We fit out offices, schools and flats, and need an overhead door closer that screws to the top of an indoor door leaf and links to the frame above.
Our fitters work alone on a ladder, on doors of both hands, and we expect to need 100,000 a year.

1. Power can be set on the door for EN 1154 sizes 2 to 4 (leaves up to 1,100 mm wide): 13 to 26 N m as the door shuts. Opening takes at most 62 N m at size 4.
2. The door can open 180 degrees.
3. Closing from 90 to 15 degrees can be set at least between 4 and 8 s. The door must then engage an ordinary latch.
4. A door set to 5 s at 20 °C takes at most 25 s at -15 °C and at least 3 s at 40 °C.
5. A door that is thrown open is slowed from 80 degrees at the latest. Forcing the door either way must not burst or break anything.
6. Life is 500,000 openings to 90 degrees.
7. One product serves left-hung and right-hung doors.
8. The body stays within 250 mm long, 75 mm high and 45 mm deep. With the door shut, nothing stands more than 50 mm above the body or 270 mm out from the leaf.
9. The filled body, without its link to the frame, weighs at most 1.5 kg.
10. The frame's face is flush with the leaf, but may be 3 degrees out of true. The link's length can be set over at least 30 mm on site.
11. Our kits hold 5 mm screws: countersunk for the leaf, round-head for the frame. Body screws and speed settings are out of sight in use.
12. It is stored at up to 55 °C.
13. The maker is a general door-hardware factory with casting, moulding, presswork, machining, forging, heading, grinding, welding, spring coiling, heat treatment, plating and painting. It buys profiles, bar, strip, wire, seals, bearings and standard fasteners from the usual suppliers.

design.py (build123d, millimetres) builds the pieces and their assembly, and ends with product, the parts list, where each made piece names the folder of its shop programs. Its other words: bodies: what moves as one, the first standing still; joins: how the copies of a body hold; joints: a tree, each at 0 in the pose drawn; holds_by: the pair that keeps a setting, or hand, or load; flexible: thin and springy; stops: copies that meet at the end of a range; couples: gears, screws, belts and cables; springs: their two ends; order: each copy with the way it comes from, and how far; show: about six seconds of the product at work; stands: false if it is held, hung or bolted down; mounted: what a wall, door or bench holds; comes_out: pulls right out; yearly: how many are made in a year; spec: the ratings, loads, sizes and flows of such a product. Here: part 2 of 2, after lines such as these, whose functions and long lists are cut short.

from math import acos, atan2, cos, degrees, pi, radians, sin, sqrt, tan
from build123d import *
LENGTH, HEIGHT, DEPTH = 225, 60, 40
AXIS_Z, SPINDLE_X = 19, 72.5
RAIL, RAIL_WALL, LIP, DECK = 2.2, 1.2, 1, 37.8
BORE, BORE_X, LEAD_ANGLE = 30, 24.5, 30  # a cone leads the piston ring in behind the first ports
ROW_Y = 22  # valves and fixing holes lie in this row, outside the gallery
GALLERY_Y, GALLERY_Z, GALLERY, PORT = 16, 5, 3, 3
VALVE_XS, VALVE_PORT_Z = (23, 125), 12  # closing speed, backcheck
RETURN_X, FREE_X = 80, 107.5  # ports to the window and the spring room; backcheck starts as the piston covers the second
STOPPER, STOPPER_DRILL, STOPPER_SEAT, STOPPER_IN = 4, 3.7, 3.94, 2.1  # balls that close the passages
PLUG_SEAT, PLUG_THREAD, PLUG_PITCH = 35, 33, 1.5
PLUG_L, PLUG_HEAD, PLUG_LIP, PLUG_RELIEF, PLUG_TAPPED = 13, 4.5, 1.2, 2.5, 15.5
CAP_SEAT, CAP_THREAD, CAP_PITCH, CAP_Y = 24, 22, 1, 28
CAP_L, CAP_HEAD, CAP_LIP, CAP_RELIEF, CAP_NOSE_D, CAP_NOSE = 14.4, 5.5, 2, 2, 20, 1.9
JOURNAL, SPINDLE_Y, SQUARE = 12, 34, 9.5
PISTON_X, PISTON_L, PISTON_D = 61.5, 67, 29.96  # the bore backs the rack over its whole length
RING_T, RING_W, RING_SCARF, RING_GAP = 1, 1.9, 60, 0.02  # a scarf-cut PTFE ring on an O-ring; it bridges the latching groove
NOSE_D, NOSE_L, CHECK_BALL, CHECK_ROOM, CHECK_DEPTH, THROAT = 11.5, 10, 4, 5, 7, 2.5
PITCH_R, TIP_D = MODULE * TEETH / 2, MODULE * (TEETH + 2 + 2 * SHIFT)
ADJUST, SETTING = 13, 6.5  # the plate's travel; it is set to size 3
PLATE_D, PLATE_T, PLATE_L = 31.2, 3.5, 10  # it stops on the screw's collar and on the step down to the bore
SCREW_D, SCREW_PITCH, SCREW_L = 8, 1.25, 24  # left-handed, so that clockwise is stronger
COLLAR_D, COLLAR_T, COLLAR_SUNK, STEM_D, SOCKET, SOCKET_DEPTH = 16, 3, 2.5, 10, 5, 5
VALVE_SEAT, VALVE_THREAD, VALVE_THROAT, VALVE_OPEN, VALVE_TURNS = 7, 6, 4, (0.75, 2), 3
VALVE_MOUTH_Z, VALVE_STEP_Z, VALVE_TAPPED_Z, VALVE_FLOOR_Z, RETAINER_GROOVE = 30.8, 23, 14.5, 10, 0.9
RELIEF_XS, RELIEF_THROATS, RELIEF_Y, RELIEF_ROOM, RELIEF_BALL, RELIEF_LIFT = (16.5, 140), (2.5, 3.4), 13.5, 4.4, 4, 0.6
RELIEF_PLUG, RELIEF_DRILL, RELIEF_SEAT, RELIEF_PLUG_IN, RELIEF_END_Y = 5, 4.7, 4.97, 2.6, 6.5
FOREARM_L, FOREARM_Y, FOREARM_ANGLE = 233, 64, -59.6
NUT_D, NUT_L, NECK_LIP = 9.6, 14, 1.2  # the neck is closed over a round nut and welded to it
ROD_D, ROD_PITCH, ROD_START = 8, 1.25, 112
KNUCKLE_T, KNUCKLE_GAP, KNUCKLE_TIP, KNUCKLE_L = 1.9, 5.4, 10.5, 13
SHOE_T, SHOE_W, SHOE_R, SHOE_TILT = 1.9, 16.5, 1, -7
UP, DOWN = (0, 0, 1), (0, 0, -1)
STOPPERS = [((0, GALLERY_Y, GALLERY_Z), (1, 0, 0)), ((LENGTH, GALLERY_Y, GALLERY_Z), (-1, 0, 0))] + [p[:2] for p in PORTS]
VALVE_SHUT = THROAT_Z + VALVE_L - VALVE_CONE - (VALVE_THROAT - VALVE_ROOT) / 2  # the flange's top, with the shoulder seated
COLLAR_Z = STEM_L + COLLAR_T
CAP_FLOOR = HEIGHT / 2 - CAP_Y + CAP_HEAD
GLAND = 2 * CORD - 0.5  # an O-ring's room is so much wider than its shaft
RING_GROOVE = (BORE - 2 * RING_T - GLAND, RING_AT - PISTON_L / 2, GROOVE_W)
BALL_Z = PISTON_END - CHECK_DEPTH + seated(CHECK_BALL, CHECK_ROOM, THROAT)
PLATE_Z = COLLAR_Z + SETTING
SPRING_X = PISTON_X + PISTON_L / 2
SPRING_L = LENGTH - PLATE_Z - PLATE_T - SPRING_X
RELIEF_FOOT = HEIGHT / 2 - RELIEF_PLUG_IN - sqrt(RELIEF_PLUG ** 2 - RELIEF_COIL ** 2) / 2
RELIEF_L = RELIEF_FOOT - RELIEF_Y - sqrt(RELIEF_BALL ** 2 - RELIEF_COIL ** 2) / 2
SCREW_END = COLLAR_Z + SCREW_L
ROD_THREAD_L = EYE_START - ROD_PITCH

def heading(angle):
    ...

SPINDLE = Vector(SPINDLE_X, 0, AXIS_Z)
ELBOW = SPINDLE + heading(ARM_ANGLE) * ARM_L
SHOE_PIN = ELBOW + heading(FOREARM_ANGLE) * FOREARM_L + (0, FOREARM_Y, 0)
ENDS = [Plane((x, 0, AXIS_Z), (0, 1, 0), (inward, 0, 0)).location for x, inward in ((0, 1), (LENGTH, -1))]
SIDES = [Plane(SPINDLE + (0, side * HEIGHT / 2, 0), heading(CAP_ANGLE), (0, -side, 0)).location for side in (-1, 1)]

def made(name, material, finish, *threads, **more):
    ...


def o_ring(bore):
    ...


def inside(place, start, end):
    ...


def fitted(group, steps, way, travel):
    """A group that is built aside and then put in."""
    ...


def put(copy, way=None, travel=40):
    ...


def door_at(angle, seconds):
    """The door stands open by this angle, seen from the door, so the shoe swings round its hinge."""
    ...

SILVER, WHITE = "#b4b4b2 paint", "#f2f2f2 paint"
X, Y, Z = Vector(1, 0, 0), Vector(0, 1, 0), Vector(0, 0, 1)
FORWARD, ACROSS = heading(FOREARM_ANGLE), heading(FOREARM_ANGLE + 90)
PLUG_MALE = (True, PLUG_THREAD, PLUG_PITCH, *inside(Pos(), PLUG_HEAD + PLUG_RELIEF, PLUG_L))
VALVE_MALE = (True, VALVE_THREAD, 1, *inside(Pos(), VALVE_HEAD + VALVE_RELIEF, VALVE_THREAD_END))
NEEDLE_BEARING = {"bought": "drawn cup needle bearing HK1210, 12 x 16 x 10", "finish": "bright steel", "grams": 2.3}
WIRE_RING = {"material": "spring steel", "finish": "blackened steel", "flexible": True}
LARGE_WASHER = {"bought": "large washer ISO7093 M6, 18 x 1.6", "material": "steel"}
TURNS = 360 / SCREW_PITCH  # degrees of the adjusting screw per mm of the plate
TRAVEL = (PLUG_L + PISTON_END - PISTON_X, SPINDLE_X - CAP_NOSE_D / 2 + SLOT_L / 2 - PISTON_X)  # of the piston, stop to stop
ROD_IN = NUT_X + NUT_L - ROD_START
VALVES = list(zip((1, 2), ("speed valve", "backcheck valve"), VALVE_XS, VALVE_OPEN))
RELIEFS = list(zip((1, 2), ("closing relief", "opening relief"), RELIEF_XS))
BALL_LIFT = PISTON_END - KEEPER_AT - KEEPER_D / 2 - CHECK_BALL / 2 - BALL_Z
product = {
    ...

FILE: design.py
    "mounted": ["Shoe-1", "Housing-1"],  # by two screws to the frame and four to the door, which are left out

    "pieces": {
        **made("Housing", "aluminium 6063-T6", SILVER,
               *[(False, PLUG_THREAD, PLUG_PITCH, *inside(end, PLUG_HEAD, PLUG_TAPPED)) for end in ENDS],
               *[(False, CAP_THREAD, CAP_PITCH, *inside(side, CAP_FLOOR, CAP_FLOOR + CAP_L - CAP_HEAD)) for side in SIDES],
               *[(False, VALVE_THREAD, 1, *inside(Pos(x, ROW_Y), VALVE_STEP_Z, VALVE_TAPPED_Z)) for x in VALVE_XS]),
        **made("Cover", "aluminium 5052-H32", SILVER, flexible=True),
        **made("End plug", "aluminium 6061-T6", SILVER, PLUG_MALE),
        **made("Adjuster plug", "aluminium 6061-T6", SILVER, PLUG_MALE),
        **made("Bearing cap", "free-cutting steel 11SMnPb30", "zinc steel",
               (True, CAP_THREAD, CAP_PITCH, *inside(Pos(), CAP_HEAD + CAP_RELIEF, CAP_L - CAP_NOSE))),
        **made("Pinion", "case-hardening steel 16MnCr5", "bright steel"),
        **made("Piston", "steel C45", "bright steel"),
        # Both springs are of chrome-silicon wire, wound left and right, ground flat, shot-peened and preset
        **made("Outer spring", "spring steel", "bright steel"),
        **made("Inner spring", "spring steel", "bright steel"),
        **made("Adjusting screw", "cold-heading steel C10C", "zinc steel",
               (True, SCREW_D, SCREW_PITCH, *inside(Pos(), COLLAR_Z + SCREW_PITCH, SCREW_END))),
        **made("Spring plate", "cold-heading steel C10C", "bright steel", (False, SCREW_D, SCREW_PITCH, *inside(Pos(), 0, PLATE_L))),
        **made("Valve screw", "brass C360", "brass", VALVE_MALE),
        **made("Relief spring", "spring steel", "bright steel"),
        **made("Main arm", "steel C45", WHITE),
        **made("Elbow pin", "cold-heading steel C10C", WHITE, set=True),
        **made("Elbow spacer", "acetal (POM)", "#f2f2f2 plastic"),
        **made("Sleeve", "steel DC01", WHITE, set=True),
        **made("Neck nut", "cold-heading steel C10C", WHITE, (False, ROD_D, ROD_PITCH, *inside(Pos(), 0, NUT_L))),
        **made("Rod", "cold-heading steel C10C", WHITE, (True, ROD_D, ROD_PITCH, *inside(Pos(), 0, ROD_THREAD_L))),
        **made("Knuckle", "steel DC01", WHITE),
        **made("Shoe", "steel DC01", WHITE),
        **made("Cross rivet", "cold-heading steel C10C", WHITE, set=True),
        **made("Shoe rivet", "cold-heading steel C10C", WHITE, set=True),
        "Ball plug": {"bought": f"BALL {STOPPER}"},
        "Relief ball": {"bought": f"BALL {RELIEF_BALL}"},
        "Relief plug": {"bought": f"BALL {RELIEF_PLUG}"},
        "Check ball": {"bought": f"BALL {CHECK_BALL}"},
        "Plug seal": o_ring(PLUG_SEAT - GLAND),
        "Cap seal": o_ring(CAP_SEAT - GLAND),
        "Spindle seal": o_ring(JOURNAL),
        "Ring energiser": o_ring(RING_GROOVE[0]),
        "Piston ring": {"bought": f"scarf-cut PTFE piston ring {BORE} x {BORE - 2 * RING_T} x {RING_W}", "material": "PTFE",
                        "finish": "brown plastic", "flexible": True},
        "Adjuster seal": o_ring(STEM_D),
        "Valve seal": o_ring(VALVE_SEAT - GLAND),
        "Bearing cup": {**NEEDLE_BEARING, "material": "case-hardened sheet steel"},
        "Bearing needles": {**NEEDLE_BEARING, "material": "bearing steel 100Cr6"},
        "Keeper pin": {"bought": "slotted spring pin ISO 8752 2 x 10", "material": "spring steel", "finish": "blackened steel"},
        "Snap ring": {"bought": "round wire snap ring DIN 7993 A10", **WIRE_RING},
        "Valve retainer": {"bought": "round wire snap ring DIN 7993 B10", **WIRE_RING},
        "Arm washer": {**LARGE_WASHER, "finish": "zinc steel"},
        "Lock washer": {"bought": "spring lock washer M6, DIN 127 B", "material": "spring steel",
                        "finish": "zinc steel"},
        "Arm screw": {"bought": "ISO4017 M6x35"},
        "Elbow washer": {**LARGE_WASHER, "finish": WHITE},  # bought bare and painted with the arm
        "Wave washer": {"bought": "DIN137 M5"},
    },
    "bodies": {
        "closer": ["Housing-1", "End plug-1", "Adjuster plug-1", "Adjuster seal-1", "Outer spring-1", "Inner spring-1",
                   *[f"Ball plug-{i + 1}" for i in range(len(STOPPERS))],
                   *[f"{name}-{i}" for name in ("Plug seal", "Bearing cap", "Cap seal", "Spindle seal", "Bearing cup",
                                                "Relief spring", "Relief plug", "Valve retainer") for i in (1, 2)]],
        "arm": ["Pinion-1", "Bearing needles-1", "Bearing needles-2", "Main arm-1", "Arm washer-1", "Lock washer-1", "Arm screw-1",
                "Elbow pin-1", "Elbow washer-1"],
        "sleeve": ["Sleeve-1", "Neck nut-1", "Elbow spacer-1"],
        "rod": ["Rod-1"],
        "knuckle": ["Knuckle-1", "Cross rivet-1"],
        "shoe": ["Shoe-1", "Shoe rivet-1", "Wave washer-1"],
        "piston": ["Piston-1", "Ring energiser-1", "Piston ring-1", "Keeper pin-1", "Keeper pin-2"],
        "head ball": ["Check ball-1"],
        "rear ball": ["Check ball-2"],
        **{name: [f"Relief ball-{i}"] for i, name, _ in RELIEFS},
        "adjuster": ["Adjusting screw-1", "Snap ring-1"],
        "plate": ["Spring plate-1"],
        **{name: [f"Valve screw-{i}", f"Valve seal-{i}"] for i, name, _, _ in VALVES},
        "cover": ["Cover-1"],
    },
    "joins": [
        *[[f"Ball plug-{i + 1}", "Housing-1", "press"] for i in range(len(STOPPERS))],
        *[[f"Relief plug-{i}", "Housing-1", "press"] for i in (1, 2)],
        *[[f"Bearing cup-{i}", f"Bearing cap-{i}", "press"] for i in (1, 2)],
        *[[f"Keeper pin-{i}", "Piston-1", "press"] for i in (1, 2)],
        ["Elbow pin-1", "Main arm-1", "press"],  # knurled, in the arm's soft end
        ["Elbow pin-1", "Elbow washer-1", "stake"],
        ["Cross rivet-1", "Knuckle-1", "stake"],
        ["Shoe rivet-1", "Shoe-1", "stake"],
        ["Sleeve-1", "Neck nut-1", "weld"],  # by laser, along the seam
    ],

    "joints": [
        # Door and frame close the linkage and hold it against the springs; off the door the arm swings back to its stop
        {"name": "spindle", "type": "hinge", "on": "closer", "moves": "arm", "at": SPINDLE, "axis": Y,
         "range": [degrees(travel / PITCH_R) for travel in TRAVEL], "holds_by": "load"},
        {"name": "elbow", "type": "hinge", "on": "arm", "moves": "sleeve", "at": ELBOW + Y * FOREARM_Y, "axis": Y,
         "range": [-282, 55.5], "holds_by": "load"},
        {"name": "length", "type": "screw", "on": "sleeve", "moves": "rod", "at": ELBOW + Y * FOREARM_Y, "axis": FORWARD,
         "pitch": ROD_PITCH, "range": [360 * mm / ROD_PITCH for mm in (ROD_IN - ROD_THREAD_L, ROD_IN + 1)], "comes_out": True},
        {"name": "tilt", "type": "hinge", "on": "rod", "moves": "knuckle", "at": SHOE_PIN - FORWARD * KNUCKLE_L, "axis": ACROSS,
         "range": [-9, 3.5], "holds_by": "load"},
        {"name": "swivel", "type": "hinge", "on": "knuckle", "moves": "shoe", "at": SHOE_PIN, "axis": Y,
         "range": [-130, 53], "holds_by": ["Wave washer-1", "Knuckle-1"]},
        {"name": "piston", "type": "slide", "on": "closer", "moves": "piston", "at": (PISTON_X, 0, AXIS_Z), "axis": X},
        *[{"name": name, "type": "slide", "on": "piston", "moves": name, "at": (PISTON_X + end * BALL_Z, 0, AXIS_Z), "axis": X * end,
           "range": [0, BALL_LIFT], "holds_by": "load"} for name, end in (("head ball", -1), ("rear ball", 1))],
        *[{"name": name, "type": "slide", "on": "closer", "moves": name, "at": (x, RELIEF_Y, GALLERY_Z), "axis": Y,
           "range": [0, RELIEF_LIFT], "holds_by": "load"} for _, name, x in RELIEFS],
        {"name": "power", "type": "hinge", "on": "closer", "moves": "adjuster", "at": (LENGTH, 0, AXIS_Z), "axis": X,
         "range": [(SETTING - ADJUST) * TURNS, SETTING * TURNS]},
        {"name": "plate", "type": "slide", "on": "closer", "moves": "plate", "at": (LENGTH - PLATE_Z, 0, AXIS_Z), "axis": -X},
        *[{"name": name, "type": "screw", "on": "closer", "moves": name, "at": (x, ROW_Y, VALVE_SHUT), "axis": Z, "pitch": 1,
           "range": [-360 * turns, 360 * (VALVE_TURNS - turns)], "holds_by": [f"Valve seal-{i}", "Housing-1"]}
          for i, name, x, turns in VALVES],
        {"name": "cover", "type": "slide", "on": "closer", "moves": "cover", "at": (LENGTH / 2, 0, DECK), "axis": X,
         "range": [0, LENGTH], "comes_out": True, "holds_by": ["Cover-1", "Housing-1"]},  # it slides out at either end
    ],
    "stops": [
        {"joint": "spindle", "at": degrees(TRAVEL[0] / PITCH_R), "between": ["Piston-1", "End plug-1"]},
        {"joint": "spindle", "at": degrees(TRAVEL[1] / PITCH_R), "between": ["Piston-1", "Bearing cap-1"]},
        {"joint": "plate", "at": -SETTING, "between": ["Spring plate-1", "Adjusting screw-1"]},
        {"joint": "plate", "at": ADJUST - SETTING, "between": ["Spring plate-1", "Housing-1"]},
        *[{"joint": name, "at": -360 * turns, "between": [f"Valve screw-{i}", "Housing-1"]} for i, name, _, turns in VALVES],
        *[{"joint": name, "at": 360 * (VALVE_TURNS - turns), "between": [f"Valve screw-{i}", f"Valve retainer-{i}"]}
          for i, name, _, turns in VALVES],
        {"joint": "swivel", "at": -130, "between": ["Shoe-1", "Cross rivet-1"]},
        {"joint": "swivel", "at": 53, "between": ["Shoe-1", "Cross rivet-1"]},
    ],
    "couples": [
        {"follows": "piston", "drive": "spindle", "ratio": radians(PITCH_R), "between": ["Piston-1", "Pinion-1"]},
        {"follows": "plate", "drive": "power", "ratio": -1 / TURNS, "left": True, "between": ["Spring plate-1", "Adjusting screw-1"]},
    ],

    "springs": [
        *[{"copy": copy, "from": ["piston", (SPRING_X, 0, AXIS_Z)], "to": ["plate", (SPRING_X + SPRING_L, 0, AXIS_Z)]}
          for copy in ("Outer spring-1", "Inner spring-1")],
        *[{"copy": f"Relief spring-{i}", "from": ["closer", (x, RELIEF_FOOT, GALLERY_Z)],
           "to": [name, (x, RELIEF_FOOT - RELIEF_L, GALLERY_Z)]} for i, name, x in RELIEFS],
    ],
    "order": [
        put("Housing-1"),
        *[put(f"Relief {name}-{i}", Y) for i in (1, 2) for name in ("ball", "spring", "plug")],
        *[put(f"Ball plug-{i + 1}", -Vector(along)) for i, (_, along) in enumerate(STOPPERS[:-2])],
        *fitted("piston", [put("Piston-1"), put("Check ball-1", -X), put("Check ball-2", X), put("Keeper pin-1", Z),
                           put("Keeper pin-2", Z), put("Ring energiser-1", -X), put("Piston ring-1", -X)], -X, 120),
        *fitted("plug", [put("End plug-1"), put("Plug seal-1", -X)], -X, 40),
        put("Pinion-1", -Y, 80),  # timed by its square: with the piston on the plug, the flats lean 30 degrees, which a gauge sets
        *[step for i, out in ((1, -Y), (2, Y)) for step in fitted(f"cap {i}", [
            put(f"Bearing cap-{i}"), put(f"Cap seal-{i}", out), put(f"Spindle seal-{i}", -out),
            {**put(f"Bearing cup-{i}", -out), "put": [f"Bearing cup-{i}", f"Bearing needles-{i}"]}], out, 40)],
        put("Outer spring-1", X, 150),
        put("Inner spring-1", X, 150),
        *fitted("adjuster", [put("Adjuster plug-1"), put("Plug seal-2", X), put("Adjuster seal-1", -X), put("Adjusting screw-1", -X),
                             put("Snap ring-1", X), put("Spring plate-1", -X)], X, 60),
        *[step for i, name, _, _ in VALVES for step in fitted(name, [put(f"Valve screw-{i}"), put(f"Valve seal-{i}", DOWN)], Z, 40)],
        *[put(f"Valve retainer-{i}", Z) for i in (1, 2)],
        # Oil is pumped up through the filling port until it leaves the return port free of air. Then 2.5 ml (3 %) are drawn off there:
        # this room for the oil to swell lies in the piston's window, above the check balls' inlets. The oil is no piece here
        put(f"Ball plug-{len(STOPPERS) - 1}", -Y),
        put(f"Ball plug-{len(STOPPERS)}", Y),
        put("Cover-1", X, LENGTH + 10),  # after the body is screwed to the door
        *fitted("linkage", [
            put("Neck nut-1"), put("Sleeve-1", Y), put("Rod-1", FORWARD, 60), put("Knuckle-1", FORWARD), put("Cross rivet-1", ACROSS),
            put("Shoe-1", heading(SHOE_TILT - 90)), put("Wave washer-1", heading(SHOE_TILT)), put("Shoe rivet-1", -Y),
            put("Elbow spacer-1", -Y), put("Main arm-1", -Y), put("Elbow pin-1", -Y), put("Elbow washer-1", Y)], Y, 40),
        put("Arm washer-1", Y),
        put("Lock washer-1", Y),
        put("Arm screw-1", Y, 50),
    ],
    "spec": {
        "loads": [{"joint": "spindle", "newton_metres": 45}, {"in": "Housing-1", "bar": 90}],
        "work": [{"drive": "spindle", "by": "arm", "out": "piston", "travel": TRAVEL[1] - TRAVEL[0]}],
        "flows": [
            # From each room through its valve to the gallery, with the door open so far that the free port is covered
            *[{"of": "oil", "bar": bar, "in": (x, BORE / 2 + 1, VALVE_PORT_Z), "out": (RETURN_X, GALLERY_Y, GALLERY_Z),
               "open": {"spindle": 130, name: 360 * (VALVE_TURNS - turns)}, "shut": {"spindle": 130, name: -360 * turns}}
              for (_, name, x, turns), bar in zip(VALVES, (90, 50))],
            # Through the latching groove, with the speed valve shut: open at the latch, closed with the door 25 degrees open
            {"of": "oil", "bar": 15, "in": (VALVE_XS[0], BORE / 2 + 1, VALVE_PORT_Z), "out": (RETURN_X, GALLERY_Y, GALLERY_Z),
             **{state: {"spindle": door_at(angle, 0)["move"]["spindle"], "speed valve": -360 * VALVE_OPEN[0]}
                for state, angle in (("open", 0), ("shut", 25))}}],
    },
    "show": [door_at(0, 1), *[door_at(angle, 0.25) for angle in range(15, 91, 15)],
             *[door_at(angle, 0.5) for angle in (75, 60, 45, 32, 22, 15)], *[door_at(angle, 0.15) for angle in (10, 5, 0)]],
}
